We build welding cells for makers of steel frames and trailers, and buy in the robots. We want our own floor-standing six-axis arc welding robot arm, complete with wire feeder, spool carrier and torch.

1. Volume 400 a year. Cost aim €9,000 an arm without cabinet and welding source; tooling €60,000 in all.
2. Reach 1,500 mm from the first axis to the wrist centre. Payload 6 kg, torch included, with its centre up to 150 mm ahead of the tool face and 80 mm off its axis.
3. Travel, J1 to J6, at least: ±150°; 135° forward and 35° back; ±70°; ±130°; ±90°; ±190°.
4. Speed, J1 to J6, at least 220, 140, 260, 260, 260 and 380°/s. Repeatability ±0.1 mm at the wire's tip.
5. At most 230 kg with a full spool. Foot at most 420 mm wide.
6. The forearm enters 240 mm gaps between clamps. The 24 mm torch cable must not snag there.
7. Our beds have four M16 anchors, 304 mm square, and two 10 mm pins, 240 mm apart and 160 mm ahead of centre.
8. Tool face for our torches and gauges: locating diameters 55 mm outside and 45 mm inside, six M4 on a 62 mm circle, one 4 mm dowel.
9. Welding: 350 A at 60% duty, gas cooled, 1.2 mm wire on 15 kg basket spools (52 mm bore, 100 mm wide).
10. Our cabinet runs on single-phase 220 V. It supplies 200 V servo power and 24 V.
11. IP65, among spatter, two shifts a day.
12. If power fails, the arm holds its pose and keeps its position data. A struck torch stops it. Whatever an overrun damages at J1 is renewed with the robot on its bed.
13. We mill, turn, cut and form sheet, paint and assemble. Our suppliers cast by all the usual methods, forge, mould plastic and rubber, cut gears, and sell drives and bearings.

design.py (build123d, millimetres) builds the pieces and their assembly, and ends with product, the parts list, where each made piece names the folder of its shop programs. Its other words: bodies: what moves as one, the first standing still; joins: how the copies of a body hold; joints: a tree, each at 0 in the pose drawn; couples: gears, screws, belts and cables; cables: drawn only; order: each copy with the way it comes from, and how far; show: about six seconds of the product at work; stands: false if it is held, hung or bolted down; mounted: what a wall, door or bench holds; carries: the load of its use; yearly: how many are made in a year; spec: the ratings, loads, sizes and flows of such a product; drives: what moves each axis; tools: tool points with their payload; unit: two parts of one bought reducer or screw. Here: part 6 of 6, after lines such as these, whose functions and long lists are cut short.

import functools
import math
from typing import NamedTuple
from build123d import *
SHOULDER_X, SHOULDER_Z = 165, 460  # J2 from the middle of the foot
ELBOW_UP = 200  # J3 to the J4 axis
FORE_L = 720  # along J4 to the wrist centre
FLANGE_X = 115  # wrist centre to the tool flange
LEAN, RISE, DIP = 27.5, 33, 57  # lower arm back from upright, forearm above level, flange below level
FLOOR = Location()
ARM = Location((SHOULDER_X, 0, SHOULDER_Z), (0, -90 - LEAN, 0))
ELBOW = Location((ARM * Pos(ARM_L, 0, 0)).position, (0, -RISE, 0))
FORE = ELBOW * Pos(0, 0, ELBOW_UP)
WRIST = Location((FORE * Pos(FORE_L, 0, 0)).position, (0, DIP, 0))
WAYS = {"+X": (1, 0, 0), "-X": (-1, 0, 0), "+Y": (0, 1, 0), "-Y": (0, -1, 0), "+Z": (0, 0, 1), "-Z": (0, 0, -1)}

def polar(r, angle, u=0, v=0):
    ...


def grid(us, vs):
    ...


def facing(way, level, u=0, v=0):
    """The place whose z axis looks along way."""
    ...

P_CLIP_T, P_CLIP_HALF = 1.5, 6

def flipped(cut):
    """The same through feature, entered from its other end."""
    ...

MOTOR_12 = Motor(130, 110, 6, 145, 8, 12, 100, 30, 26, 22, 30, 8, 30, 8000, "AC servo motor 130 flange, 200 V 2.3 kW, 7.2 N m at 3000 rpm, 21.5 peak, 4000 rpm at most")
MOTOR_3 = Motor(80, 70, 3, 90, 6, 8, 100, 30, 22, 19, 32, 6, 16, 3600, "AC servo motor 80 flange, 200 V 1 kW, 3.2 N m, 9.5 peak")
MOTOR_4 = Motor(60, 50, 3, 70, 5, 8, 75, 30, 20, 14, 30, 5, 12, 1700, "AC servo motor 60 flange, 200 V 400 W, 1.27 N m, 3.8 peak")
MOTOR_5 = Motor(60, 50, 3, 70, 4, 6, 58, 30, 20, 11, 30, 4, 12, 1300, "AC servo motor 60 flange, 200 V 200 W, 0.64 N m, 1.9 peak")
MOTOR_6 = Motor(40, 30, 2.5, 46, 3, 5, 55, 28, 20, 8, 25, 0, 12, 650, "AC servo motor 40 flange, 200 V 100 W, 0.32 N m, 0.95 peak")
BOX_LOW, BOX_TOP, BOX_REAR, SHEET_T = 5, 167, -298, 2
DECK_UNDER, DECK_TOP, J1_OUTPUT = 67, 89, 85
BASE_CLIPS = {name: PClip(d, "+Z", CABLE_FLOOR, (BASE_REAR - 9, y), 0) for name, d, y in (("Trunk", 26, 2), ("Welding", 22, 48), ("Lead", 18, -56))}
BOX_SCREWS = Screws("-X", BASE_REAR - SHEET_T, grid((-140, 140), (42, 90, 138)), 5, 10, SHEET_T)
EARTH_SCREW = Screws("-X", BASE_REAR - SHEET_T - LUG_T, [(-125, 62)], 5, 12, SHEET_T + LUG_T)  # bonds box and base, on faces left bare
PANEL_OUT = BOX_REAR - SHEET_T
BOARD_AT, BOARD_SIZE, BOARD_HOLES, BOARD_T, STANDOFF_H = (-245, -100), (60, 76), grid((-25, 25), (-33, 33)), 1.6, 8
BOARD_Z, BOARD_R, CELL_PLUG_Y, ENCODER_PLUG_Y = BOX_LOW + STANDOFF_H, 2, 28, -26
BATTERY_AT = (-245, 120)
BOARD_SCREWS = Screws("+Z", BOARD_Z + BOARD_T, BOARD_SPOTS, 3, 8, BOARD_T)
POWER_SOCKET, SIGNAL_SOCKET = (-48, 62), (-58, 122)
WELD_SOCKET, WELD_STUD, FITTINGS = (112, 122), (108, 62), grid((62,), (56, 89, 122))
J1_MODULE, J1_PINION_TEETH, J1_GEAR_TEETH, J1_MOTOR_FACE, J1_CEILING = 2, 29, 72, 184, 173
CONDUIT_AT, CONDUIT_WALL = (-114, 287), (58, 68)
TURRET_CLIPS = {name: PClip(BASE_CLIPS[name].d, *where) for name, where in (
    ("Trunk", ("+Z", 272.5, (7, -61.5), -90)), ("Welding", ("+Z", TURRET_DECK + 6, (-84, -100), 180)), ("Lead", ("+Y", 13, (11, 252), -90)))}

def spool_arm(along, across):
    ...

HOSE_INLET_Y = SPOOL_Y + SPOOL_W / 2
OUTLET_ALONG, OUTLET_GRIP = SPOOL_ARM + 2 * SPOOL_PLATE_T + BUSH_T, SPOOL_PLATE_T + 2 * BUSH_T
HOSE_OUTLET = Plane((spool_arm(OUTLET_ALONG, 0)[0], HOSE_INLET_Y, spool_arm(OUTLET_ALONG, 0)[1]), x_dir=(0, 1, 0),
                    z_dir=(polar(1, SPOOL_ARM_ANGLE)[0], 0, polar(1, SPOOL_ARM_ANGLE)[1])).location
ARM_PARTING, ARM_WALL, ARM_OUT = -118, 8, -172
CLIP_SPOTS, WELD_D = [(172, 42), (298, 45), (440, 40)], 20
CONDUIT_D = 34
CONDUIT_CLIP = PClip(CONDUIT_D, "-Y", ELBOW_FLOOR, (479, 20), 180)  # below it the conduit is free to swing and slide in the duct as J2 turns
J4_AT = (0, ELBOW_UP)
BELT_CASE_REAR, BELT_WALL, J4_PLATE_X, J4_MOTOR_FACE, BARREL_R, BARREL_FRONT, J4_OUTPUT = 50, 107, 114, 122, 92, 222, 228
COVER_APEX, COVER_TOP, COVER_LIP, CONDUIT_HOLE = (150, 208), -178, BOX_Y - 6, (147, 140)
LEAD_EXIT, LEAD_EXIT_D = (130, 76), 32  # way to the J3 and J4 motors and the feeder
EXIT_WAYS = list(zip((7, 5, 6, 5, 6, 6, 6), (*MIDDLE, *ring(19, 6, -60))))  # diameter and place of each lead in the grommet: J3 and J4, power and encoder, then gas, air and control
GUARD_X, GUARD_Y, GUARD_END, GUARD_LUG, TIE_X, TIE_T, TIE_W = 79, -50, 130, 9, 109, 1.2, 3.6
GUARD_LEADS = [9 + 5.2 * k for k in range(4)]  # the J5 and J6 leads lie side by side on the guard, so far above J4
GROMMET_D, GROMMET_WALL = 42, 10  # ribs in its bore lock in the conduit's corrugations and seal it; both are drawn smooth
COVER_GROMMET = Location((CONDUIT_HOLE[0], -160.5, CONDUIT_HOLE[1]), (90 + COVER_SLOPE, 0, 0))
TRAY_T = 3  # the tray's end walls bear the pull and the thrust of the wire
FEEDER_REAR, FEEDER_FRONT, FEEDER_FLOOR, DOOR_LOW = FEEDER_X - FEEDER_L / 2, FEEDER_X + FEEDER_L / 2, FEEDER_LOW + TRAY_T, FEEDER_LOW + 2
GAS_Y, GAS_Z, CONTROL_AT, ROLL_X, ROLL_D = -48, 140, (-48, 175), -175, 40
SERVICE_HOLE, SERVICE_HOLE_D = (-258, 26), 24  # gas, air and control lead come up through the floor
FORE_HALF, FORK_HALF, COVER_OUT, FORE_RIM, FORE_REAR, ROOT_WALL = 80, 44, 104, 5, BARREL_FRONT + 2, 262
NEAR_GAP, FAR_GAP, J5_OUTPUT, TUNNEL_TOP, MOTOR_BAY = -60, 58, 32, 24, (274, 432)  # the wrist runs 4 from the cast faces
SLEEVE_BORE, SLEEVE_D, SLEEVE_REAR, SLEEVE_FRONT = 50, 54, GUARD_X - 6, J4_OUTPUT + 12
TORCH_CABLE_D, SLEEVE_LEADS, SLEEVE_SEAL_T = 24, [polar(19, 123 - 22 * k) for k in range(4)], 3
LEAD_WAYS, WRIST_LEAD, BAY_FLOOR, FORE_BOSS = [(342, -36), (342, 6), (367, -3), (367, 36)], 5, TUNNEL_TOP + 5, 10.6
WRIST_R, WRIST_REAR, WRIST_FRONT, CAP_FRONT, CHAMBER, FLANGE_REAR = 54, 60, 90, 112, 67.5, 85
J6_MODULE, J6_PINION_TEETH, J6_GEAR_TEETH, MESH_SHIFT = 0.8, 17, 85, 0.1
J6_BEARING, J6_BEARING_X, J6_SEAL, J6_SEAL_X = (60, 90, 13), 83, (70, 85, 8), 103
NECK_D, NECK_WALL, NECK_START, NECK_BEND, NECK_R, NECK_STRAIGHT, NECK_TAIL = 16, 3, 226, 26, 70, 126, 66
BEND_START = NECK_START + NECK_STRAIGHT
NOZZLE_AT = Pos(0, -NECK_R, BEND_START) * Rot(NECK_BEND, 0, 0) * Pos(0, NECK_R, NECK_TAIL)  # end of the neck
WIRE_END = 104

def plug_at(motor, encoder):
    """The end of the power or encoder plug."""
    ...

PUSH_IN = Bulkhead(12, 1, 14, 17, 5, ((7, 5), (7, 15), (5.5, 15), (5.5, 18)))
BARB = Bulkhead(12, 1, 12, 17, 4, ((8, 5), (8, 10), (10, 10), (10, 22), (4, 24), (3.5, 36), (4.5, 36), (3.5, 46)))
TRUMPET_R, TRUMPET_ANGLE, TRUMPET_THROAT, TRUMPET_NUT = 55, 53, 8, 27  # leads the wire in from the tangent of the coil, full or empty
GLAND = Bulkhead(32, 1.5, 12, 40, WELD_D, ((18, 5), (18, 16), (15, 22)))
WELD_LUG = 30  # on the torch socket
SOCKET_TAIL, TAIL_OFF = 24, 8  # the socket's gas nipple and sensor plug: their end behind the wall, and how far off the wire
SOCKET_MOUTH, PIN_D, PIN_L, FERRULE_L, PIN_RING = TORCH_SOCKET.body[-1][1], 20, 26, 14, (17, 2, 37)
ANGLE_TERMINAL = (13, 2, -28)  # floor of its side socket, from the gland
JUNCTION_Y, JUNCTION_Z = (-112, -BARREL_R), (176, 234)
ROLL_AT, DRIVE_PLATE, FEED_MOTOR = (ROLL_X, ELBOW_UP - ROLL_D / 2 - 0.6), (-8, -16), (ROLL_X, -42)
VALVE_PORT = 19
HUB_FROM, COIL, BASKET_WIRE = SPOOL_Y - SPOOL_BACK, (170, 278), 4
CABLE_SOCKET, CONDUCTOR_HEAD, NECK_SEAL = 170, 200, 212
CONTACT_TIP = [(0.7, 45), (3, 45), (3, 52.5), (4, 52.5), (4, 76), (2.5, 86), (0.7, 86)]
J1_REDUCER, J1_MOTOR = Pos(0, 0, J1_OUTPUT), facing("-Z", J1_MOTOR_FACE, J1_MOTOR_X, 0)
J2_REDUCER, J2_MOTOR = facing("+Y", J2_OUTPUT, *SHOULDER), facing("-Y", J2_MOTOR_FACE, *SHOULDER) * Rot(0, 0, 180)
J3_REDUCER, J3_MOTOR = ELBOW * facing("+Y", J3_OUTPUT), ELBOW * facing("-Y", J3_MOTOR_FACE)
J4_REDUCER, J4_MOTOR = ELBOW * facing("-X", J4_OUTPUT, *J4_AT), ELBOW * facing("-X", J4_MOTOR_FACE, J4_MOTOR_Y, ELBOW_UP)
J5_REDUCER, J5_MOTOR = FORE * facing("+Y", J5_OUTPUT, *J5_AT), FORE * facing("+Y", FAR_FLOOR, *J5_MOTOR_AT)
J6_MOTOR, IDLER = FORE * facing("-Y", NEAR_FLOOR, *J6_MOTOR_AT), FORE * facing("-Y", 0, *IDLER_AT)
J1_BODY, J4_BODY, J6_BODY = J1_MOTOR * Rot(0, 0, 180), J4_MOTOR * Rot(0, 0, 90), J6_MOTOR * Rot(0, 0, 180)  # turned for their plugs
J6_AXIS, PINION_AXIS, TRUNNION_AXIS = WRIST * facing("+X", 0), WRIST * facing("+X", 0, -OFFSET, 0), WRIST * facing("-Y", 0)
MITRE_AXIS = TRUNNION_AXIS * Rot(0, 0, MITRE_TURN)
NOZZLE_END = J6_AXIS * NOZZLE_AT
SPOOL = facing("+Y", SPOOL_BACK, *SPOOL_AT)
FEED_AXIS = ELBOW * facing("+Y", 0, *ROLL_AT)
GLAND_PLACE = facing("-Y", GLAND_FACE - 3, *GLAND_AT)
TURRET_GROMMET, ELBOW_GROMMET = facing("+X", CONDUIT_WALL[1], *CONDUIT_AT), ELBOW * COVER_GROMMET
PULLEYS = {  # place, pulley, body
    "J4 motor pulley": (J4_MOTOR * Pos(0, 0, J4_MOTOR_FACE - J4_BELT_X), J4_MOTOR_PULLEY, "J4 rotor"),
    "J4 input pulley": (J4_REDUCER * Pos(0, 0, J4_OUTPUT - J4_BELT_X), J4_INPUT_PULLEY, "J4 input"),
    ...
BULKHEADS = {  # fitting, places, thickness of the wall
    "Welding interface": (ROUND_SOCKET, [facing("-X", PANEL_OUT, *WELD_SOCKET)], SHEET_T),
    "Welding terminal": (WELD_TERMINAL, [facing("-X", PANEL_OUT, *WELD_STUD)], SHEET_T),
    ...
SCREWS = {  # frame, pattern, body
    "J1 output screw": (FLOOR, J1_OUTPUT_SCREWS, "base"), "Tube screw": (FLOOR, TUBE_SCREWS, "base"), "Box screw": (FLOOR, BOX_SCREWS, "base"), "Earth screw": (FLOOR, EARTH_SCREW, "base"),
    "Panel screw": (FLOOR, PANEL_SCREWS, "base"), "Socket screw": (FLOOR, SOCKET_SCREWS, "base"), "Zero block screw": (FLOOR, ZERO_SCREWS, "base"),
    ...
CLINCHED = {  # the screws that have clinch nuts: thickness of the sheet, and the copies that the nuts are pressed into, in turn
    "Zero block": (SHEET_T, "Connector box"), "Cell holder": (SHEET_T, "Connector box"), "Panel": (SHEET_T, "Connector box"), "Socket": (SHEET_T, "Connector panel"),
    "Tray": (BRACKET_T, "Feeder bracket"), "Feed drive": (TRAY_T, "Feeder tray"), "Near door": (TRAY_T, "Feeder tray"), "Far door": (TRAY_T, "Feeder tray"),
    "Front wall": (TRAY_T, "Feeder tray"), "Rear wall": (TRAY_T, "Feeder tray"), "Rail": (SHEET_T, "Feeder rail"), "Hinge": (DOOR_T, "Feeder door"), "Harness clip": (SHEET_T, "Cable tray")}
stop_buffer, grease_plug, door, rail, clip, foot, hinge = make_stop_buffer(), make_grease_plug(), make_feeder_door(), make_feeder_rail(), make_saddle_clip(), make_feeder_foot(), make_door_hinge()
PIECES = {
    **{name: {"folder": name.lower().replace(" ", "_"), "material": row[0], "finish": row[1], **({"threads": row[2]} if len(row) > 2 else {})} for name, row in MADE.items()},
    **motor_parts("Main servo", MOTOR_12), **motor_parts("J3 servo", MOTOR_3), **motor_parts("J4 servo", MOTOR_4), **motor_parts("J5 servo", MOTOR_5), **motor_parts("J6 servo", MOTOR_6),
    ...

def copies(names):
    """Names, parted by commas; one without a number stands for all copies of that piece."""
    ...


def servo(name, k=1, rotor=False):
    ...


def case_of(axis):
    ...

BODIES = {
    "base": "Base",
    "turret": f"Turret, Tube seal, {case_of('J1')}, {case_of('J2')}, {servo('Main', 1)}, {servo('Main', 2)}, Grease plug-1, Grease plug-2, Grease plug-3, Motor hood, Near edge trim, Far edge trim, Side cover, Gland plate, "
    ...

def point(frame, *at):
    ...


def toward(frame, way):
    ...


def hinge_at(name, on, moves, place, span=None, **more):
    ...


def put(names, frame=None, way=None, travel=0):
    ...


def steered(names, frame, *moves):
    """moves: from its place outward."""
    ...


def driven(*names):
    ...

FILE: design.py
def group(name, *steps):
    return {"group": name, "steps": list(steps)}


def locked(*names):
    """Each fitting from outside, then its nut from behind."""
    return [put(part, BULKHEADS[name][1][0], way, 40) for name in names for part, way in ((name, "+Z"), (f"{name} nut", "-Z")) if part in PIECES]


def bearing(place, k):
    return f"{place} inner ring-{k}, {place} outer ring-{k}"


def wound(name):
    """With its plate or seat still loose, a belt is hooked round the small pulley and the large one, and tensioned.
    The J5 input pulley and the mitre pulley already lie in their belts as they go on to their shafts"""
    return {"put": copies(name), "in_place": "wound"}


def clinched_in(name):
    """Each clinch nut with the copy that it is pressed into."""
    hosts = copies(CLINCHED[name][1])
    return [(nut, hosts[k % len(hosts)]) for k, nut in enumerate(copies(f"{name} nut"))]


def pressed(name, host=None):
    frame, pattern, _ = SCREWS[f"{name} screw"]
    return put(", ".join(nut for nut, sheet in clinched_in(name) if host in (None, sheet)), frame, flipped(pattern.holes()).way, 20)


ORDER = [
    put("Base"),
    group("turret", put("Turret"), put("Tube seal", FLOOR, "-Z", 80), put(f"{case_of('J1')}, J1 carrier, J1 centre gear", FLOOR, "-Z", 100), *driven("J1 case screw", "J1 stop screw")),
    put("@turret", FLOOR, "+Z", 130), *driven("J1 output screw"), put("J1 stop bar", FLOOR, "-X", 90), *driven("Stop bar screw"),
    group("cable tube", put("Cable tube"), put("Tube O-ring", FLOOR, "+Z", 140), put("Tube liner", FLOOR, "+Z", 140)), put("@cable tube", FLOOR, "-Z", 200), *driven("Tube screw"),
    group("cable tray", put("Cable tray"), pressed("Harness clip"), put("Trunk clip-1, Welding clip-1, Lead clip-1", FLOOR, "+Z", 20), *driven("Harness clip screw")),
    put("@cable tray", FLOOR, "-X", 320), *driven("Cable tray screw"),
    group("J1 drive", put(servo("Main", 1, True)), put("J1 pinion", J1_MOTOR, "+Z", 40), put("End washer", J1_MOTOR, "+Z", 10), *driven("J1 end screw")),
    put("@J1 drive", FLOOR, "+Z", 150), *driven("J1 motor screw"), put("Grease plug-1, Grease plug-2", FLOOR, "+Z", 90), put("Grease plug-8", FLOOR, "+Y", 30),
    *[step for name, clip in TURRET_CLIPS.items() for step in (put(f"{name} clip-2", FLOOR, clip.way, 60), *driven(f"{name} clip screw"))],
    put(f"{case_of('J2')}, J2 carrier, J2 input gear", FLOOR, "-Y", 160), *driven("J2 case screw"), put(servo("Main", 2, True), FLOOR, "+Y", 80), *driven("J2 motor screw", "J2 end screw"), put("Grease plug-3", FLOOR, "+Y", 30),
    group("lower arm", put("Lower arm"), *driven("J2 stop screw", "J3 stop screw"), put("Stop buffer", ARM, "+Y", 40), put("Grease plug-4, Grease plug-5", ARM, "-Y", 90)),
    put("J2 dowel", FLOOR, "-Y", 30), put("@lower arm", FLOOR, "-Y", 150), put("J2 output washer", FLOOR, "-Y", 60), *driven("J2 output screw"),
    group("elbow", put("Elbow housing"), put(f"{case_of('J3')}, J3 carrier, J3 input gear", ELBOW, "-Y", 160), *driven("J3 case screw"), put("J3 dowel", ELBOW, "-Y", 30), put("Grease plug-6", ELBOW, "+Y", 50),
          put(servo("J3", 1, True), ELBOW, "+Y", 90), *driven("J3 motor screw", "J3 end screw"),
          put(f"{case_of('J4')}, J4 flexspline, J4 wave generator", ELBOW, "+X", 140), *driven("J4 case screw"), put("J4 input pulley", ELBOW, "-X", 70), *driven("J4 pulley screw"),
          group("J4 drive", put("J4 motor plate"), put(servo("J4", 1, True), ELBOW, "+X", 50), *driven("J4 motor screw"), put("J4 motor pulley", ELBOW, "-X", 40), *driven("J4 motor pulley set screw")),
          put("@J4 drive", ELBOW, "+X", 160), wound("J4 belt"), put("Tension nut", ELBOW, "+Y", 20), *driven("Tension screw", "J4 plate screw"),
          put("Harness connector", ELBOW, "-Y", 60), *driven("Connector screw"), put("Lead grommet", ELBOW, "+Y", 20),
          group("pulley guard", put("Pulley guard"), {**put("Cable tie"), "in_place": "tied"}), put("@pulley guard", ELBOW, "-X", 100), *driven("Guard screw"),
          put("Rear gasket", ELBOW, "-X", 20), put("Rear plate", ELBOW, "-X", 20), *driven("Rear plate screw"), put("Rear grommet", ELBOW, "-X", 20)),
    put("@elbow", FLOOR, "+Y", 200), put("J3 output washer", FLOOR, "-Y", 60), *driven("J3 output screw"), put("Conduit clip", FLOOR, "-Y", 90), *driven("Elbow clip screw"),
    put("J4 sleeve", FORE, "+X", 180), group("forearm", put("Forearm"), put("Sleeve seal", FORE, "-X", 30)), put("@forearm", FORE, "+X", 60),
    put("J4 output screw", FORE, "+X", 300), put("Key way plug", FORE, "+X", 30), steered("Lead seal", FORE, (0, 0, 5), (0, 150, 0)),
    group("wrist", put("Wrist housing"),
          group("pinion shaft", put("Pinion shaft"), put(bearing("Pinion", 2), WRIST, "-X", 70), put("Bearing spacer", WRIST, "-X", 70), put(bearing("Pinion", 1), WRIST, "-X", 30),
                put("Mitre gear-1", WRIST, "-X", 25), put("Cross pin-1", PINION_AXIS, "+X", 25)),
          put("@pinion shaft", WRIST, "+X", 100), put("Keeper washer", WRIST, "+X", 30), *driven("Keeper screw"), put("Liner seal", WRIST, "+X", 40),
          group("flange", put("Tool flange"), put("Tool dowel-1", WRIST, "+X", 20), put("J6 inner ring, J6 outer ring", WRIST, "-X", 25), put("J6 gear", WRIST, "-X", 25), *driven("J6 gear screw"), put("Wrist liner", WRIST, "-X", 45)),
          put("@flange", WRIST, "+X", 45), *driven("Mesh screw"), put("Cap gasket", WRIST, "+X", 45), put("Wrist cap", WRIST, "+X", 45), *driven("Wrist cap screw"),
          put("J6 seal", WRIST, "+X", 25), put("Grease plug-7", WRIST, "+Y", 20)),
    put("@wrist", WRIST, "+X", 150), put(f"{case_of('J5')}, J5 flexspline, J5 wave generator", FORE, "+Y", 70), *driven("J5 case screw", "J5 output screw"), put("Support inner ring, Support outer ring", FORE, "-Y", 30),
    group("trunnion", put("Trunnion"),
          group("mitre shaft", put("Mitre shaft"), put("Mitre gear-2", FORE, "+Y", 25), put("Cross pin-2", MITRE_AXIS, "+X", 25), put("Mitre shim", FORE, "-Y", 50), put(bearing("Trunnion", 1), FORE, "-Y", 50)),
          put("@mitre shaft", FORE, "+Y", 55), put(bearing("Trunnion", 2), FORE, "-Y", 25)),
    put("@trunnion", FORE, "-Y", 50), *driven("Trunnion screw"),
    group("J5 drive", put("J5 motor plate"), put(servo("J5", 1, True), FORE, "-Y", 50), *driven("J5 motor screw"), put("J5 motor pulley", FORE, "+Y", 30), *driven("J5 motor pulley set screw")),
    put("@J5 drive", FORE, "+Y", 150), put("J5 input pulley", FORE, "+Y", 30), *driven("J5 input pulley set screw"), wound("J5 belt"), *driven("J5 plate screw"),
    group("idler", put("Idler seat"), group("idler shaft", put("Idler shaft"), put(bearing("Idler", 1), FORE, "-Y", 55)),
          put("@idler shaft", FORE, "+Y", 55), put(bearing("Idler", 2), FORE, "-Y", 40), put("Large idler pulley", FORE, "-Y", 40),
          *driven("Large idler pulley set screw"), put("Small idler pulley", FORE, "-Y", 30), *driven("Small idler pulley set screw")),
    put("@idler", FORE, "-Y", 50),
    group("J6 drive", put("J6 motor plate"), put(servo("J6", 1, True), FORE, "+Y", 40), *driven("J6 motor screw"), put("J6 motor pulley", FORE, "-Y", 30), *driven("J6 motor pulley set screw")),
    put("@J6 drive", FORE, "-Y", 150), wound("First J6 belt"), put("Mitre pulley", FORE, "-Y", 30), *driven("Mitre pulley set screw"), wound("Second J6 belt"), *driven("Idler screw", "J6 plate screw"),
    put("Forearm gasket-1", FORE, "-Y", 40), put("Forearm gasket-2", FORE, "+Y", 40), put("Near cover", FORE, "-Y", 40), put("Far cover", FORE, "+Y", 40), *driven("Near cover screw", "Far cover screw"),
    group("elbow cover", put("Elbow cover"), put("Conduit grommet-2", ELBOW_GROMMET, "+Z", 30)), put("Elbow gasket", ELBOW, "-Y", 50), put("@elbow cover", ELBOW, "-Y", 50), *driven("Elbow cover screw"),
    group("connector box", put("Connector box"), put("Standoff, Cell holder nut", FLOOR, "-Z", 20), pressed("Zero block"), *[steered(f"Panel nut-{k}, Panel nut-{k + 2}", FLOOR, (10, 0, 0), (0, 0, up), (-60, 0, 0)) for k, up in ((1, 50), (2, -50))],
          put("Battery board", FLOOR, "+Z", 20), put("Cell holder", FLOOR, "+Z", 20), put("Zero block", FLOOR, "+Z", 20),
          *driven("Board screw", "Cell holder screw", "Zero block screw"), put("Backup cell", FLOOR, "+Z", 40)),
    put("@connector box", FLOOR, "-X", 100), *driven("Box screw"), put("Earth lug", FLOOR, "-X", 120), *driven("Earth screw"),
    group("panel", put("Connector panel"), pressed("Socket"), put("Servo socket, Encoder socket", FLOOR, "-X", 40), *driven("Socket screw"), *locked("Welding interface", "Welding terminal", "Push-in fitting"), put("Terminal boot", FLOOR, "-X", 40)), put("@panel", FLOOR, "-X", 40), *driven("Panel screw"),
    put("Conduit grommet-1", FLOOR, "+X", 20), group("hood", put("Motor hood"), put("Near edge trim, Far edge trim", FLOOR, "-Z", 90)),
    steered("@hood", FLOOR, (0, 0, 20), (-30, 0, 0), (0, 0, 85), (-280, 0, 0)), *driven("Far hood screw", "Near hood screw"), put("Side cover", FLOOR, "-Y", 100), *driven("Side cover screw"),
    group("gland", put("Gland plate"), *locked("Gland"), put("Angle terminal", FLOOR, "+Y", 30)), put("@gland", FLOOR, "-Y", 60), *driven("Gland plate screw"),
    put("Saddle clip", ARM, "-Y", 20), *driven("Clip screw"),
    group("bracket", put("Feeder bracket"), pressed("Tray")), put("@bracket", ELBOW, "+Z", 30), *driven("Bracket screw"),
    group("feeder tray", put("Feeder tray"), pressed("Feed drive"), *[steered(f"{side} door nut", ELBOW, (0, inward, 0), (0, 0, 220)) for side, inward in (("Near", 10), ("Far", -10))],
          pressed("Front wall"), pressed("Rear wall"), *driven("Front wall screw", "Rear wall screw"),
          put("Feeder foot", ELBOW, "-Z", 20), put("Foot nut", ELBOW, "+Z", 20), put("Service grommet", ELBOW, "+Z", 20),
          *[step for rail in copies("Feeder rail") for step in (group(rail.lower(), put(rail), pressed("Rail", rail)), put(f"@{rail.lower()}", ELBOW, "-Z", 20))], *driven("Rail screw"),
          put("Air outlet", ELBOW, "+X", 40), steered("Air outlet nut", ELBOW, (-30, 0, 0), (0, 0, 220)), *locked("Wire inlet", "Control socket", "Torch socket"),
          steered("Gas valve", ELBOW, (30, 0, 0), (0, 0, 220)), *locked("Gas inlet")),
    put("@feeder tray", ELBOW, "+Z", 220), *driven("Tray screw"), put("Feed drive, Feed roll", ELBOW, "+Z", 230), *driven("Feed drive screw"),
    group("guide tube", put("Guide tube"), put("Guide O-ring", ELBOW, "+X", 10)), put("@guide tube", ELBOW, "+X", 220), *driven("Guide tube screw"),
    put("Torch plug, Plug O-ring", ELBOW, "+X", 780), *driven("Torch plug screw"),
    *[step for door, way in zip(copies("Feeder door"), ("-Y", "+Y")) for step in (group(door.lower(), put(door), pressed("Hinge", door)), put(f"@{door.lower()}", ELBOW, way, 100))],
    put("Door hinge", ELBOW, "+Z", 20), *driven("Near door screw", "Far door screw", "Hinge screw"),
    group("torch mount", put("Torch mount"), put("Tool dowel-2", WRIST, "+X", 20)), put("@torch mount", WRIST, "+X", 20), *driven("Mount screw"),
    put("Collision sensor, Sensor bush, Sensor conductor, Sensor O-ring, Neck dowel", WRIST, "+X", 20), *driven("Sensor screw"),
    group("torch", group("neck", put("Torch neck"), put("Neck foot", WRIST, "-X", 30)), put("@neck"),
          *[{**put(name), "along": "Torch neck-1"} for name in ("Neck sleeve", "Neck holder", "Neck jacket")], {**put("Holder cap"), "along": "Neck jacket-1"},  # from the tip, round the bend
          *[put(name, NOZZLE_END, "+Z", 50) for name in ("Neck collar", "Gas diffuser", "Contact tip")], *[put(name, NOZZLE_END, "+Z", 90) for name in ("Nozzle insulator, Insulator nut, Insulator sleeve", "Gas nozzle")]),
    put("@torch", WRIST, "+X", 110), *driven("Neck screw", "Hose clip screw"),
    group("spool stand", put("Spool plate"), put("Outlet bush-1", HOSE_OUTLET, "+Z", 20), put("Outlet bush-2", HOSE_OUTLET, "-Z", 20), *locked("Hose outlet"), put("Spool post", FLOOR, "-Y", 30), *driven("Spool plate screw"), put("Spool axle, Spool hub", FLOOR, "+Y", 30), *driven("Spool axle screw")),
    put("@spool stand", FLOOR, "+Y", 150), *driven("Post screw"), put("Wire basket, Wire coil", FLOOR, "+Y", 140), put("Spool nut", FLOOR, "+Y", 30)]

# ---------------------------------------------------------------- cables
FRAMES = {"base": FLOOR, "turret": FLOOR, "lower arm": ARM, "elbow": ELBOW, "forearm": FORE, "wrist": WRIST, "flange": WRIST}
BEND = 3.15  # radius of a laid cable's bends, in diameters


def stations(path):
    """A path lists a body's name, then points in that body's frame."""
    out, body = [], None
    for item in path:
        if isinstance(item, str):
            body = item
        else:
            out.append((body, (FRAMES[body] * Pos(*item)).position))
    return out


def cable(d, finish, through):
    return {"d": d, "finish": finish, "through": [[body, [round(v, 1) for v in at], [round(v, 3) for v in way.normalized()]] for body, at, way in through]}


def bent(points, radius):
    """Straight from corner to corner, with bends of this radius."""
    through = [(*points[0], points[1][1] - points[0][1])]
    for (_, a), (body, b), (_, c) in zip(points, points[1:], points[2:]):
        into, out = (b - a).normalized(), (c - b).normalized()
        reach = radius * math.tan(math.radians(into.get_angle(out)) / 2)
        through += [(body, b - into * reach, into), (body, b + out * reach, out)] if reach > 0.5 else [(body, b, into + out)]
    return through + [(*points[-1], points[-1][1] - points[-2][1])]


def laid(d, *path, finish="black rubber"):
    return cable(d, finish, bent(stations(path), BEND * d))


def hung(d, *path, finish="#38383b rubber"):
    """In a smooth curve through the points; it leaves and arrives along its first and last legs."""
    points = stations(path)
    legs = [b - a for (_, a), (_, b) in zip(points, points[1:])]
    ways = [legs[0], legs[0], *[a.normalized() * b.length + b.normalized() * a.length for a, b in zip(legs[1:-2], legs[2:-1])], legs[-1], legs[-1]]
    return cable(d, finish, [(body, at, way) for (body, at), way in zip(points, ways)])


def plug(place, motor, encoder, frame=FLOOR):
    return tuple((frame.inverse() * place * Pos(plug_at(motor, encoder))).position)


class Bundle(NamedTuple):
    """Lines that run side by side through J1, from a clip on the cable tray to one on the turret."""
    name: str
    bend: int
    loop: list  # its corners on the tray; it rises from the last
    above: list  # its corners in the turret
    lines: list  # diameter of each, and its place in the lower clip

    def line(self, k, start, *onward, finish="black rubber"):
        """From start in the connector panel; onward: its own corners after the bundle's end."""
        (d, *across), clip = self.lines[k], BASE_CLIPS[self.name]
        first, through = clip.along(-P_CLIP_HALF), []
        offset, last = Vector(0, *across), Vector(WAYS["+X"])
        for body, at, way in bent(stations(("base", first, *[(*at, first[2]) for at in self.loop], (*self.loop[-1], DECK_TOP), "turret", *self.above)), self.bend):
            if last.cross(way.normalized()).length > 0.001:
                offset = offset.rotate(Axis((0, 0, 0), last.cross(way)), last.get_angle(way))
            last = way.normalized()
            through.append((body, at + offset, last))
        lead, entry, end = Vector(min(2.2 * d, 22), 0, 0), through[0][1], through[-1][1]
        before = bent([("base", at) for at in (Vector(start), Vector(start) + lead, entry - lead, entry)], BEND * d)[:-1]
        after = bent(stations(("turret", tuple(end), (end.X, end.Y, onward[0][2]), *onward)), BEND * d)[1:] if onward else []
        return cable(d, finish, before + through + after)


TRUNK_TOP, WELD_TOP, LEAD_TOP = (TURRET_CLIPS[name].along(0) for name in ("Trunk", "Welding", "Lead"))
WELD_END = point(GLAND_PLACE, *ANGLE_TERMINAL)
TRUNKS = Bundle("Trunk", 46, [(-172, 2), (-124, 21), (-70, -63), (7, -9)], [(7, -9, TRUNK_TOP[2]), (TRUNK_TOP[0], *CONDUIT_AT), (CONDUIT_WALL[1], *CONDUIT_AT)],
                [(13, 0, -6.4), (10, -3.5, 5), (6, 9.3, -3), (6, 8.5, 3.4), (6, 4.2, 8.3)])
WELD_CORES = Bundle("Welding", 35, [(-120, 48), (-14, 84), (-14, 0)], [(-14, 0, WELD_TOP[2]), (-30, *WELD_TOP[1:]), (WELD_TOP[0] - 14, *WELD_TOP[1:]), (-140, *WELD_END[1:]), WELD_END],
                    [(9, *at) for at in grid((-4.5, 4.5), (-4.5, 4.5))])
MOTOR_LEADS = Bundle("Lead", 33, [(-98, -56), (-60, -78), (60, -78), (85, 13.5), (8, 13.5)], [(8, 13.5, 200), (*LEAD_TOP[:2], 238), (*LEAD_TOP[:2], LEAD_TOP[2] + P_CLIP_HALF)],
                     [(9, 4.5, -1.6), (6, 3, 5.5), (9, -4.5, -1.6), (6, -3, 5.5)])


def wrist_lead(k, place, motor, encoder):
    """From the elbow's connector along the pulley guard and round behind it, through the sleeve and the tunnel, and up into the motor's plug."""
    y, z, (u, v), (px, py), end = GUARD_Y - SHEET_T - WRIST_LEAD / 2, ELBOW_UP + GUARD_LEADS[k], SLEEVE_LEADS[k], LEAD_WAYS[k], plug(place, motor, encoder, FORE)
    return laid(WRIST_LEAD, "elbow", (127, JUNCTION_Y[1] - 1, z), (127, y, z), (63 - 2.5 * k, y, z), (63 - 2.5 * k, u, ELBOW_UP + v), (SLEEVE_REAR + 8, u, ELBOW_UP + v),
                "forearm", (J4_OUTPUT, u, v), (ROOT_WALL + 8, u, v), (px - 28, py, 16), (px, py, 16), (px, py, BAY_FLOOR + 6), (px, end[1], end[2] - 5))

def service_above(k, height):
    """On from the conduit: past the connector, down the elbow's neck, along its far side and up through the feeder's floor."""
    side, (_, (u, v)), y, at = 6 * (k - 1), EXIT_WAYS[4 + k], 68 - 6 * k, polar(4, 180 - 120 * k, *SERVICE_HOLE)
    return ("elbow", point(COVER_GROMMET, side, -10, 0), point(COVER_GROMMET, side, -10, -30), (140 + side, -98, 168), (138 + side, -62, 168), (138 + side, -34, 138),
            (LEAD_EXIT[0] + u, -8, LEAD_EXIT[1] + v), (LEAD_EXIT[0] + u, y + 15, LEAD_EXIT[1] + v), (50, y, 58), (-60, y, 58), (-115, y, 98), (-185, y, 98), (*at, 98), (*at, height))


def torch_cable():
    """14 longer than the straight way through the stretched wrist; as J5 bends, what is over bows out between the arms of the fork."""
    mouth = WRIST_REAR - 2
    straight = lambda *path: [(body, at, Vector(toward(FRAMES[body], "+X"))) for body, at in stations(path)]
    return cable(TORCH_CABLE_D, "black rubber", straight("elbow", (FEEDER_FRONT + SOCKET_MOUTH + FERRULE_L, *J4_AT), (SLEEVE_REAR, *J4_AT), "forearm", (ROOT_WALL, 0, 0), (MOTOR_BAY[1] - 12, 0, 0), (FORE_L - TORCH_BOW, 0, TORCH_BOW - mouth),
                                                         "wrist", (mouth, 0, 0), "flange", (CABLE_SOCKET, 0, 0)))


def wire_off_coil():
    """From the coil along its tangent, and round the trumpet into the hose."""
    centre = (OUTLET_ALONG + TRUMPET_THROAT, -TRUMPET_R)
    normal = math.degrees(math.atan2(centre[1], centre[0]) - math.acos((COIL[1] / 2 + TRUMPET_R) / math.hypot(*centre)))
    path = [polar(COIL[1] / 2, normal), *[polar(TRUMPET_R, 90 + (normal + 90) * k / 4, *centre) for k in range(4, -1, -1)], (centre[0] + 6, 0)]
    return hung(1.2, "turret", *[(x, HOSE_INLET_Y, z) for x, z in (spool_arm(*at) for at in path)], finish="copper")


TORCH_BOW = 110  # radius of the torch cable's bend in the fork
INSIDE, WELD_Y, J1_PLUG_X = PANEL_OUT + 16, ARM_OUT - WELD_D / 2, plug(J1_BODY, MOTOR_12, False)[0] + 10
CABLES = [
    # All that passes J1 is robot cable and hose for 360 degrees of twist a metre, in three bundles. Each is clipped to the cable tray and to the turret, with 490 or more between for its 170 degrees.
    # Power and signal trunks, from the sockets through J1 to the conduit, and from the conduit to the elbow's connector
    TRUNKS.line(0, (INSIDE, -18, POWER_SOCKET[1])), TRUNKS.line(1, (INSIDE, -33, SIGNAL_SOCKET[1])),
    # The conduit has 765 free for J2: it bends to R 125 with the arm level, R 100 at 120 degrees, and R 79, six diameters of the power trunk, at the end of the range.
    # It is corrugated polyurethane for moving bends of R 75, and its upper end is potted round the lines; it is drawn smooth
    hung(CONDUIT_D, "turret", (CONDUIT_WALL[0] - 3, *CONDUIT_AT), (88, *CONDUIT_AT), (161, -135, 323), (209, -158, 394), "lower arm", (-30, -155, -36), (32, -134, -24), (101, -119, -5), (200, -122, 14), (310, -135, 19),
         CONDUIT_CLIP.along(P_CLIP_HALF), CONDUIT_CLIP.along(-P_CLIP_HALF), (560, -148, 18), (628, -178, -6), "elbow", (68, -212, 88), point(COVER_GROMMET, 0, 0, 14), point(COVER_GROMMET, 0, 0, -GROMMET_WALL - 3)),
    *[laid(d, "elbow", point(COVER_GROMMET, u, 0, 0), point(COVER_GROMMET, u, 0, -36), (CONDUIT_HOLE[0] + u, JUNCTION_Y[0], JUNCTION_Z[0] + 8)) for d, u in ((13, 7), (10, -7))],
    # J1 and J2: power with brake, and encoder
    MOTOR_LEADS.line(0, (INSIDE, -50, POWER_SOCKET[1]), (-64, 56, 322), (J1_PLUG_X, 56, 322), (J1_PLUG_X, 10, plug(J1_BODY, MOTOR_12, False)[2] + 10)),
    MOTOR_LEADS.line(1, (INSIDE, -48, SIGNAL_SOCKET[1]), (-74, 54, 333), (J1_PLUG_X, 54, 333), (J1_PLUG_X, 9, plug(J1_BODY, MOTOR_12, True)[2])),
    MOTOR_LEADS.line(2, (INSIDE, -70, POWER_SOCKET[1]), (12, 115, 288), (40, 115, SHOULDER_Z), plug(J2_MOTOR, MOTOR_12, False)),
    MOTOR_LEADS.line(3, (INSIDE, -60, SIGNAL_SOCKET[1]), (24, 128, 280), (46, 173, SHOULDER_Z), plug(J2_MOTOR, MOTOR_12, True)),
    # J3 and J4
    *[laid(d, "elbow", (x, JUNCTION_Y[1] - 1, 184), (x, -66, 184), (x, -40, 146), (LEAD_EXIT[0] + u, -8, LEAD_EXIT[1] + v), (LEAD_EXIT[0] + u, end[1], LEAD_EXIT[1] + v), (end[0] + dx, end[1], end[2] + dz), end)
      for (d, (u, v)), (x, end, (dx, dz)) in zip(EXIT_WAYS, ((136, plug(J3_MOTOR, MOTOR_3, False, ELBOW), (34, 0)), (143, plug(J3_MOTOR, MOTOR_3, True, ELBOW), (34, 0)),
                                                             (149, plug(J4_BODY, MOTOR_4, False, ELBOW), (0, -34)), (140, plug(J4_BODY, MOTOR_4, True, ELBOW), (0, -34))))],
    # J5 and J6
    *[wrist_lead(k, *end) for k, end in enumerate(((J5_MOTOR, MOTOR_5, True), (J5_MOTOR, MOTOR_5, False), (J6_BODY, MOTOR_6, False), (J6_BODY, MOTOR_6, True)))],
    # Protective earth, from the power socket, whose housing bonds the panel, to the earth screw
    laid(4, "base", (INSIDE, -84, POWER_SOCKET[1]), (BOX_SCREWS.level - 2, -84, POWER_SOCKET[1]), (BOX_SCREWS.level - 2, EARTH_SCREW.spots[0][0] + 11, POWER_SOCKET[1]), finish="#a8b820 rubber"),
    # Backup cell to board, and board to the encoder socket
    laid(3, "base", (BATTERY_AT[0], BATTERY_AT[1] - 15, 14), (BATTERY_AT[0], -48, 14), (BOARD_AT[0], BOARD_AT[1] + 44, 30), (BOARD_AT[0], BOARD_AT[1] + CELL_PLUG_Y, 30), (BOARD_AT[0], BOARD_AT[1] + CELL_PLUG_Y, BOARD_SCREWS.level), finish="red rubber"),
    laid(5, "base", (BOARD_AT[0], BOARD_AT[1] + ENCODER_PLUG_Y, BOARD_SCREWS.level), (BOARD_AT[0], BOARD_AT[1] + ENCODER_PLUG_Y, 90), (-255, -84, SIGNAL_SOCKET[1]), (INSIDE, -84, SIGNAL_SOCKET[1])),
    # Gas hose, air hose and control lead: each runs from its own fitting to the feeder, and lies in the conduit beside the two trunks
    *[TRUNKS.line(2 + k, (PANEL_OUT + PUSH_IN.shank, *FITTINGS[k]), finish="blue rubber") for k in (0, 1)], TRUNKS.line(4, (INSIDE, *WELD_SOCKET)),
    laid(6, *service_above(0, GAS_Z + 6), (FEEDER_REAR + TRAY_T + VALVE_PORT, 10, GAS_Z), (FEEDER_REAR + TRAY_T + VALVE_PORT, GAS_Y + 15, GAS_Z), finish="blue rubber"),
    laid(6, *service_above(1, GAS_Z + 6), (-70, 40, GAS_Z), (-58, GAS_Y, GAS_Z), (FEEDER_FRONT - BARB.shank, GAS_Y, GAS_Z), finish="blue rubber"),
    laid(6, *service_above(2, CONTROL_AT[1] - 6), (-280, GAS_Y, CONTROL_AT[1] - 6), (FEEDER_REAR + 16, GAS_Y, CONTROL_AT[1] - 6)),
    # Welding line: four loose cores of 16 mm2 from the panel through J1 to the angle terminal, and one of 70 mm2 from there through the gland to the torch socket
    *[WELD_CORES.line(k, (INSIDE, WELD_STUD[0] + u, WELD_STUD[1] + v)) for k, (_, u, v) in enumerate(WELD_CORES.lines)],
    hung(WELD_D, "turret", point(GLAND_PLACE, 0, 0, ANGLE_TERMINAL[2] + 6), point(GLAND_PLACE, 0, 0, GLAND.body[-1][1]), (-126, -214, 255), (-34, -215, 272), (52, -205, 316), (106, -195, 371),
         "lower arm", (-12, -187, 38), (44, -183, 16), (110, WELD_Y, 25), (152, WELD_Y, 40), *[(x, WELD_Y, z) for x, z in CLIP_SPOTS], (515, WELD_Y, 44), (602, -180, 65),
         "elbow", (-54, -160, 103), (-20, -122, 172), (FEEDER_FRONT + WELD_LUG, -40, ELBOW_UP), (FEEDER_FRONT + WELD_LUG, -22, ELBOW_UP)),
    # In the feeder: the control socket feeds motor and valve, and the sensor's pair goes on to the torch socket; gas goes from the valve to the socket's nipple
    laid(4, "elbow", (FEEDER_FRONT - SOCKET_TAIL, 0, ELBOW_UP + TAIL_OFF), (-60, 0, ELBOW_UP + TAIL_OFF), (-100, FEED_MOTOR[1], 270), (ROLL_X + 26, FEED_MOTOR[1], 270)),
    laid(4, "elbow", (FEEDER_REAR + 16, *CONTROL_AT), (-260, *CONTROL_AT), (-230, FEED_MOTOR[1], 270), (ROLL_X - 26, FEED_MOTOR[1], 270)),
    laid(3, "elbow", (FEEDER_REAR + 16, GAS_Y, CONTROL_AT[1] + 6), (FEEDER_REAR + TRAY_T + 33, GAS_Y, CONTROL_AT[1] + 6), (FEEDER_REAR + TRAY_T + 33, GAS_Y, GAS_Z + 27)),
    laid(6, "elbow", (FEEDER_REAR + TRAY_T + 44, GAS_Y, GAS_Z), (-110, GAS_Y, GAS_Z), (-70, -TAIL_OFF, ELBOW_UP), (FEEDER_FRONT - SOCKET_TAIL, -TAIL_OFF, ELBOW_UP), finish="blue rubber"),
    # Wire hose, 1.7 m long: its ends come 1.38 m apart at most, and the rest goes into the two bends. Its loop stands out to the far side
    hung(16, "turret", point(HOSE_OUTLET, 0, 0, 12), (-191, HOSE_INLET_Y, 587), (-258, 291, 558), (-307, 343, 508), (-362, 419, 458), (-427, 508, 417), (-501, 594, 388), (-576, 662, 389),
         "elbow", (-757, 698, -178), (-774, 694, -111), (-768, 648, -43), (-741, 563, 23), (-694, 449, 82), (-631, 322, 126), (-561, 198, 156), (-490, 94, 176), (-422, 24, 191), (FEEDER_REAR - 20, *J4_AT), (FEEDER_REAR - 12, *J4_AT)),
    # Torch cable, the coiled steel liner that leads on from it to the contact tip, and the wire itself
    torch_cable(),
    cable(4, "steel", [("flange", at.position, Plane(at).z_dir) for at in (J6_AXIS * Pos(0, 0, CABLE_SOCKET), J6_AXIS * Pos(0, 0, BEND_START), NOZZLE_END * Pos(0, 0, -NECK_TAIL), NOZZLE_END * Pos(0, 0, CONTACT_TIP[0][1]))]),
    wire_off_coil(),
    laid(1.2, "elbow", (FEEDER_REAR, *J4_AT), (FEEDER_FRONT + SOCKET_MOUTH + FERRULE_L, *J4_AT), finish="copper"),
    laid(1.2, "flange", point(facing("+X", 0) * NOZZLE_AT, 0, 0, 60), point(facing("+X", 0) * NOZZLE_AT, 0, 0, WIRE_END), finish="copper")]

J1_STAGE = J1_GEAR_TEETH / J1_PINION_TEETH
J5_POSE = -DIP - RISE
product = {
    "name": "Six-axis arc welding robot", "yearly": 400, "pieces": PIECES,
    "bodies": {body: copies(", ".join([names] + [name for name, row in {**PULLEYS, **SCREWS}.items() if row[2] == body])) for body, names in BODIES.items()},
    "joins": [[*copies(pair), kind] for kind, pairs in {
        "press": ["J2 dowel, J2 carrier", "J3 dowel, J3 carrier", "Tool dowel-1, Tool flange", "Tool dowel-2, Torch mount",
                  "Liner seal, Wrist housing", "Sleeve seal, Forearm", "Service grommet, Feeder tray", "Tube liner, Cable tube",
                  "Terminal boot, Welding terminal", "Tube seal, Turret", "J6 seal, Wrist cap", "Conduit grommet-1, Turret", "Conduit grommet-2, Elbow cover", "Lead grommet, Elbow housing", "Rear grommet, Rear plate",
                  "Near edge trim, Motor hood", "Far edge trim, Motor hood", "Key way plug-1, Forearm", "Key way plug-2, Forearm", *[f"Stop buffer-{k - 1}, J{k} stop screw" for k in (2, 3)],
                  "Support outer ring, Forearm", "Support inner ring, Trunnion",  # light bearing fits; the seat's shoulder and the trunnion's collar hold it along the axis
                  *[f"{post}, Connector box" for post in copies("Standoff")], *[", ".join(pair) for name in CLINCHED for pair in clinched_in(name)], "Wrist liner, J6 gear",
                  "Cross pin-1, Pinion shaft", "Cross pin-2, Mitre shaft", *[f"Cross pin-{k}, Mitre gear-{k}" for k in (1, 2)],
                  *[f"{ring_of}-{k}, {seat_in}" for k in (1, 2) for ring_of, seat_in in (("Idler outer ring", "Idler seat"), ("Idler inner ring", "Idler shaft"), ("Trunnion outer ring", "Trunnion"),
                                                                                         ("Trunnion inner ring", "Mitre shaft"), ("Pinion outer ring", "Wrist housing"), ("Pinion inner ring", "Pinion shaft"))]],
        "solder": ["Neck foot, Torch neck"], "glue": ["Holder cap, Neck holder", "Lead seal, Forearm"], "snap": ["Backup cell, Cell holder"], "tie": ["Cable tie, Pulley guard"]}.items() for pair in pairs],
    "joints": [
        hinge_at("J1", "base", "turret", J1_REDUCER, [-170, 170]),
        hinge_at("J2", "turret", "lower arm", J2_REDUCER, [-42 + LEAN, 155 + LEAN]),
        hinge_at("J3", "lower arm", "elbow", J3_MOTOR, [-80 + LEAN - RISE, 80 + LEAN - RISE]),
        hinge_at("J4", "elbow", "forearm", FORE * facing("+X", J4_OUTPUT), [-150, 150]),
        hinge_at("J5", "forearm", "wrist", TRUNNION_AXIS, [-130 - J5_POSE, 105 - J5_POSE]),
        hinge_at("J6", "wrist", "flange", J6_AXIS * Pos(0, 0, J6_BEARING_X), [-220, 220]),
        hinge_at("J1 input", "turret", "J1 input", J1_REDUCER), hinge_at("J1 rotor", "turret", "J1 rotor", J1_MOTOR), hinge_at("J2 rotor", "turret", "J2 rotor", J2_MOTOR),
        hinge_at("J3 rotor", "elbow", "J3 rotor", J3_MOTOR), hinge_at("J4 input", "elbow", "J4 input", J4_REDUCER), hinge_at("J4 rotor", "elbow", "J4 rotor", J4_MOTOR),
        hinge_at("J5 input", "forearm", "J5 input", J5_REDUCER), hinge_at("J5 rotor", "forearm", "J5 rotor", J5_MOTOR),
        hinge_at("pinion shaft", "wrist", "pinion shaft", PINION_AXIS), hinge_at("mitre shaft", "wrist", "mitre shaft", MITRE_AXIS),
        hinge_at("idler", "forearm", "idler", IDLER), hinge_at("J6 rotor", "forearm", "J6 rotor", J6_MOTOR),
        # The feed roll turns the spool by pulling the wire
        hinge_at("wire feed", "elbow", "feed roll", FEED_AXIS), hinge_at("spool", "turret", "spool", SPOOL, holds_by=["Spool hub-1", "Spool axle-1"])],
    "couples": [
        *[{"follows": follows, "drive": drive, "ratio": ratio, "between": copies(pair), "unit": True} for follows, drive, ratio, pair in (
            ("J1 input", "J1", -32.5, "J1 centre gear, J1 carrier"), ("J2 rotor", "J2", -121, "J2 input gear, J2 carrier"), ("J3 rotor", "J3", -81, "J3 input gear, J3 carrier"),
            ("J4 input", "J4", 50, "J4 wave generator, J4 flexspline"), ("J5 input", "J5", 80, "J5 wave generator, J5 flexspline"))],
        {"follows": "J1 rotor", "drive": "J1 input", "ratio": J1_STAGE, "between": copies("J1 pinion, J1 centre gear")},
        {"follows": "pinion shaft", "drive": "J6", "ratio": -J6_GEAR_TEETH / J6_PINION_TEETH, "between": copies("Pinion shaft, J6 gear")},
        {"follows": "mitre shaft", "drive": "pinion shaft", "ratio": -1, "between": copies("Mitre gear-2, Mitre gear-1")},
        *[{"follows": follows, "drive": drive, "between": copies(pair), "belt": f"{belt}-1"} for follows, drive, pair, belt in (
            ("J4 rotor", "J4 input", "J4 motor pulley, J4 input pulley", "J4 belt"), ("J5 rotor", "J5 input", "J5 motor pulley, J5 input pulley", "J5 belt"),
            ("idler", "mitre shaft", "Small idler pulley, Mitre pulley", "Second J6 belt"), ("J6 rotor", "idler", "J6 motor pulley, Large idler pulley", "First J6 belt"))]],
    # Each rating is the lower of the reducer's and of motor x ratio x efficiency (0.8, or 0.7 with a strain wave stage). The amplifier holds J6's peak to what its mitre gears and belts bear.
    # At full speed the motors of J1 and J2 run at 3,480 and 3,230 rpm.
    "drives": [
        *[{"joint": joint, "by": [f"{name} servo stator-{k}", f"{name} servo rotor-{k}"], "rated": rated, "peak": peak, "speed": speed, "brake": True, **({"with": "J5"} if joint == "J6" else {})}
          for joint, name, k, rated, peak, speed in (("J1", "Main", 1, 460, 1225, 259), ("J2", "Main", 2, 600, 1500, 160), ("J3", "J3", 1, 207, 612, 296),
                                                     ("J4", "J4", 1, 76, 216, 294), ("J5", "J5", 1, 34, 74, 294), ("J6", "J6", 1, 10, 20, 427))],
        {"joint": "wire feed", "by": ["Feed drive-1", "Feed roll-1"], "rated": 2.5, "peak": 5, "speed": 1100}],
    "tools": [{"on": "Tool flange-1", "at": point(WRIST, FLANGE_X, 0, 0), "payload_kg": 6}],
    # Supply: the cabinet, on single-phase 220 V, holds the six amplifiers, the brake relays and the stop chain, and is left out.
    # 200 V three-phase from each amplifier, with earth, by the power socket (16 A pins): J1 and J2 (10 A rated, 30 A peak, two pins a phase) on 9 mm leads of 2.5 mm2;
    #   J3 (5 A, 15 A), J4 (2.6 A, 8 A), J5 (1.6 A, 5 A) and J6 (1.1 A, 3.3 A) by the 13 mm trunk, the conduit and the elbow's connector, then on leads of 1.5 to 0.5 mm2.
    #   The earth core of each motor lead bonds its link; the fuses are in the cabinet.
    # 24 V 4 A for the six spring brakes, one relay each: a pair in each motor's power lead.
    # 5 V 1 A and RS-485 for the six absolute encoders, by the smaller encoder socket: J1 and J2 on 6 mm leads, J3 to J6 by the 10 mm trunk. With the power off, the 3.6 V cell feeds them through the battery board.
    # 24 V 5 A from the welding source, by the 14-pin interface and the control lead: feed motor (3.3 A) and gas valve (0.25 A). The torch is gas cooled, so the panel's water fitting stays free.
    # 350 A at up to 40 V and 60% duty, by the welding line (5.5 A a mm2 at most); it goes on by torch socket, torch cable, the sensor's conductor, neck, diffuser and contact tip, insulated from the robot, and returns by the work's own lead.
    # The collision sensor's normally closed contact runs in the torch cable and the control lead to the two-channel stop chain, which drops the contactors of all drives and lets the brakes close.
    "cables": CABLES,
    "order": ORDER,
    "show": [{"move": {"J1": -25, "J2": 55, "J3": 10, "J4": 0, "J5": 20}, "seconds": 1.6},
             {"move": {"J1": 25, "J4": 25, "J6": -60, "wire feed": 2200, "spool": 300}, "seconds": 2, "steady": True},
             {"move": {"J2": 30, "J3": 30, "J4": -60, "J5": 100, "J6": 170}, "seconds": 1.2},
             {"move": {"J1": 0, "J2": 0, "J3": 0, "J4": 0, "J5": 0, "J6": 0}, "seconds": 1.4}],
    "carries": [{"on": ["Feeder tray-1"], "newtons": 150}, {"on": ["Spool axle-1"], "newtons": 200}],
    "stands": False, "mounted": ["Base-1"],
    # IP65 holds for motors, reducers, plugs, wrist, and the gasketed covers with their sealing grommets, with sealant, which is not drawn, on motor and reducer faces; hoods, base and cable ways only shed spatter
    "spec": {"grams": 199000, "volts": 220, "ip": 65, "mates": [["Tool flange-1", "PCD 62"], ["Base-1", "holes 304"]],
             "flows": [{"of": "shielding gas", "bar": 0.1, "in": point(WRIST, 174, 0, 0), "out": point(NOZZLE_END, 6, 0, 88), "bore": 2}]}}
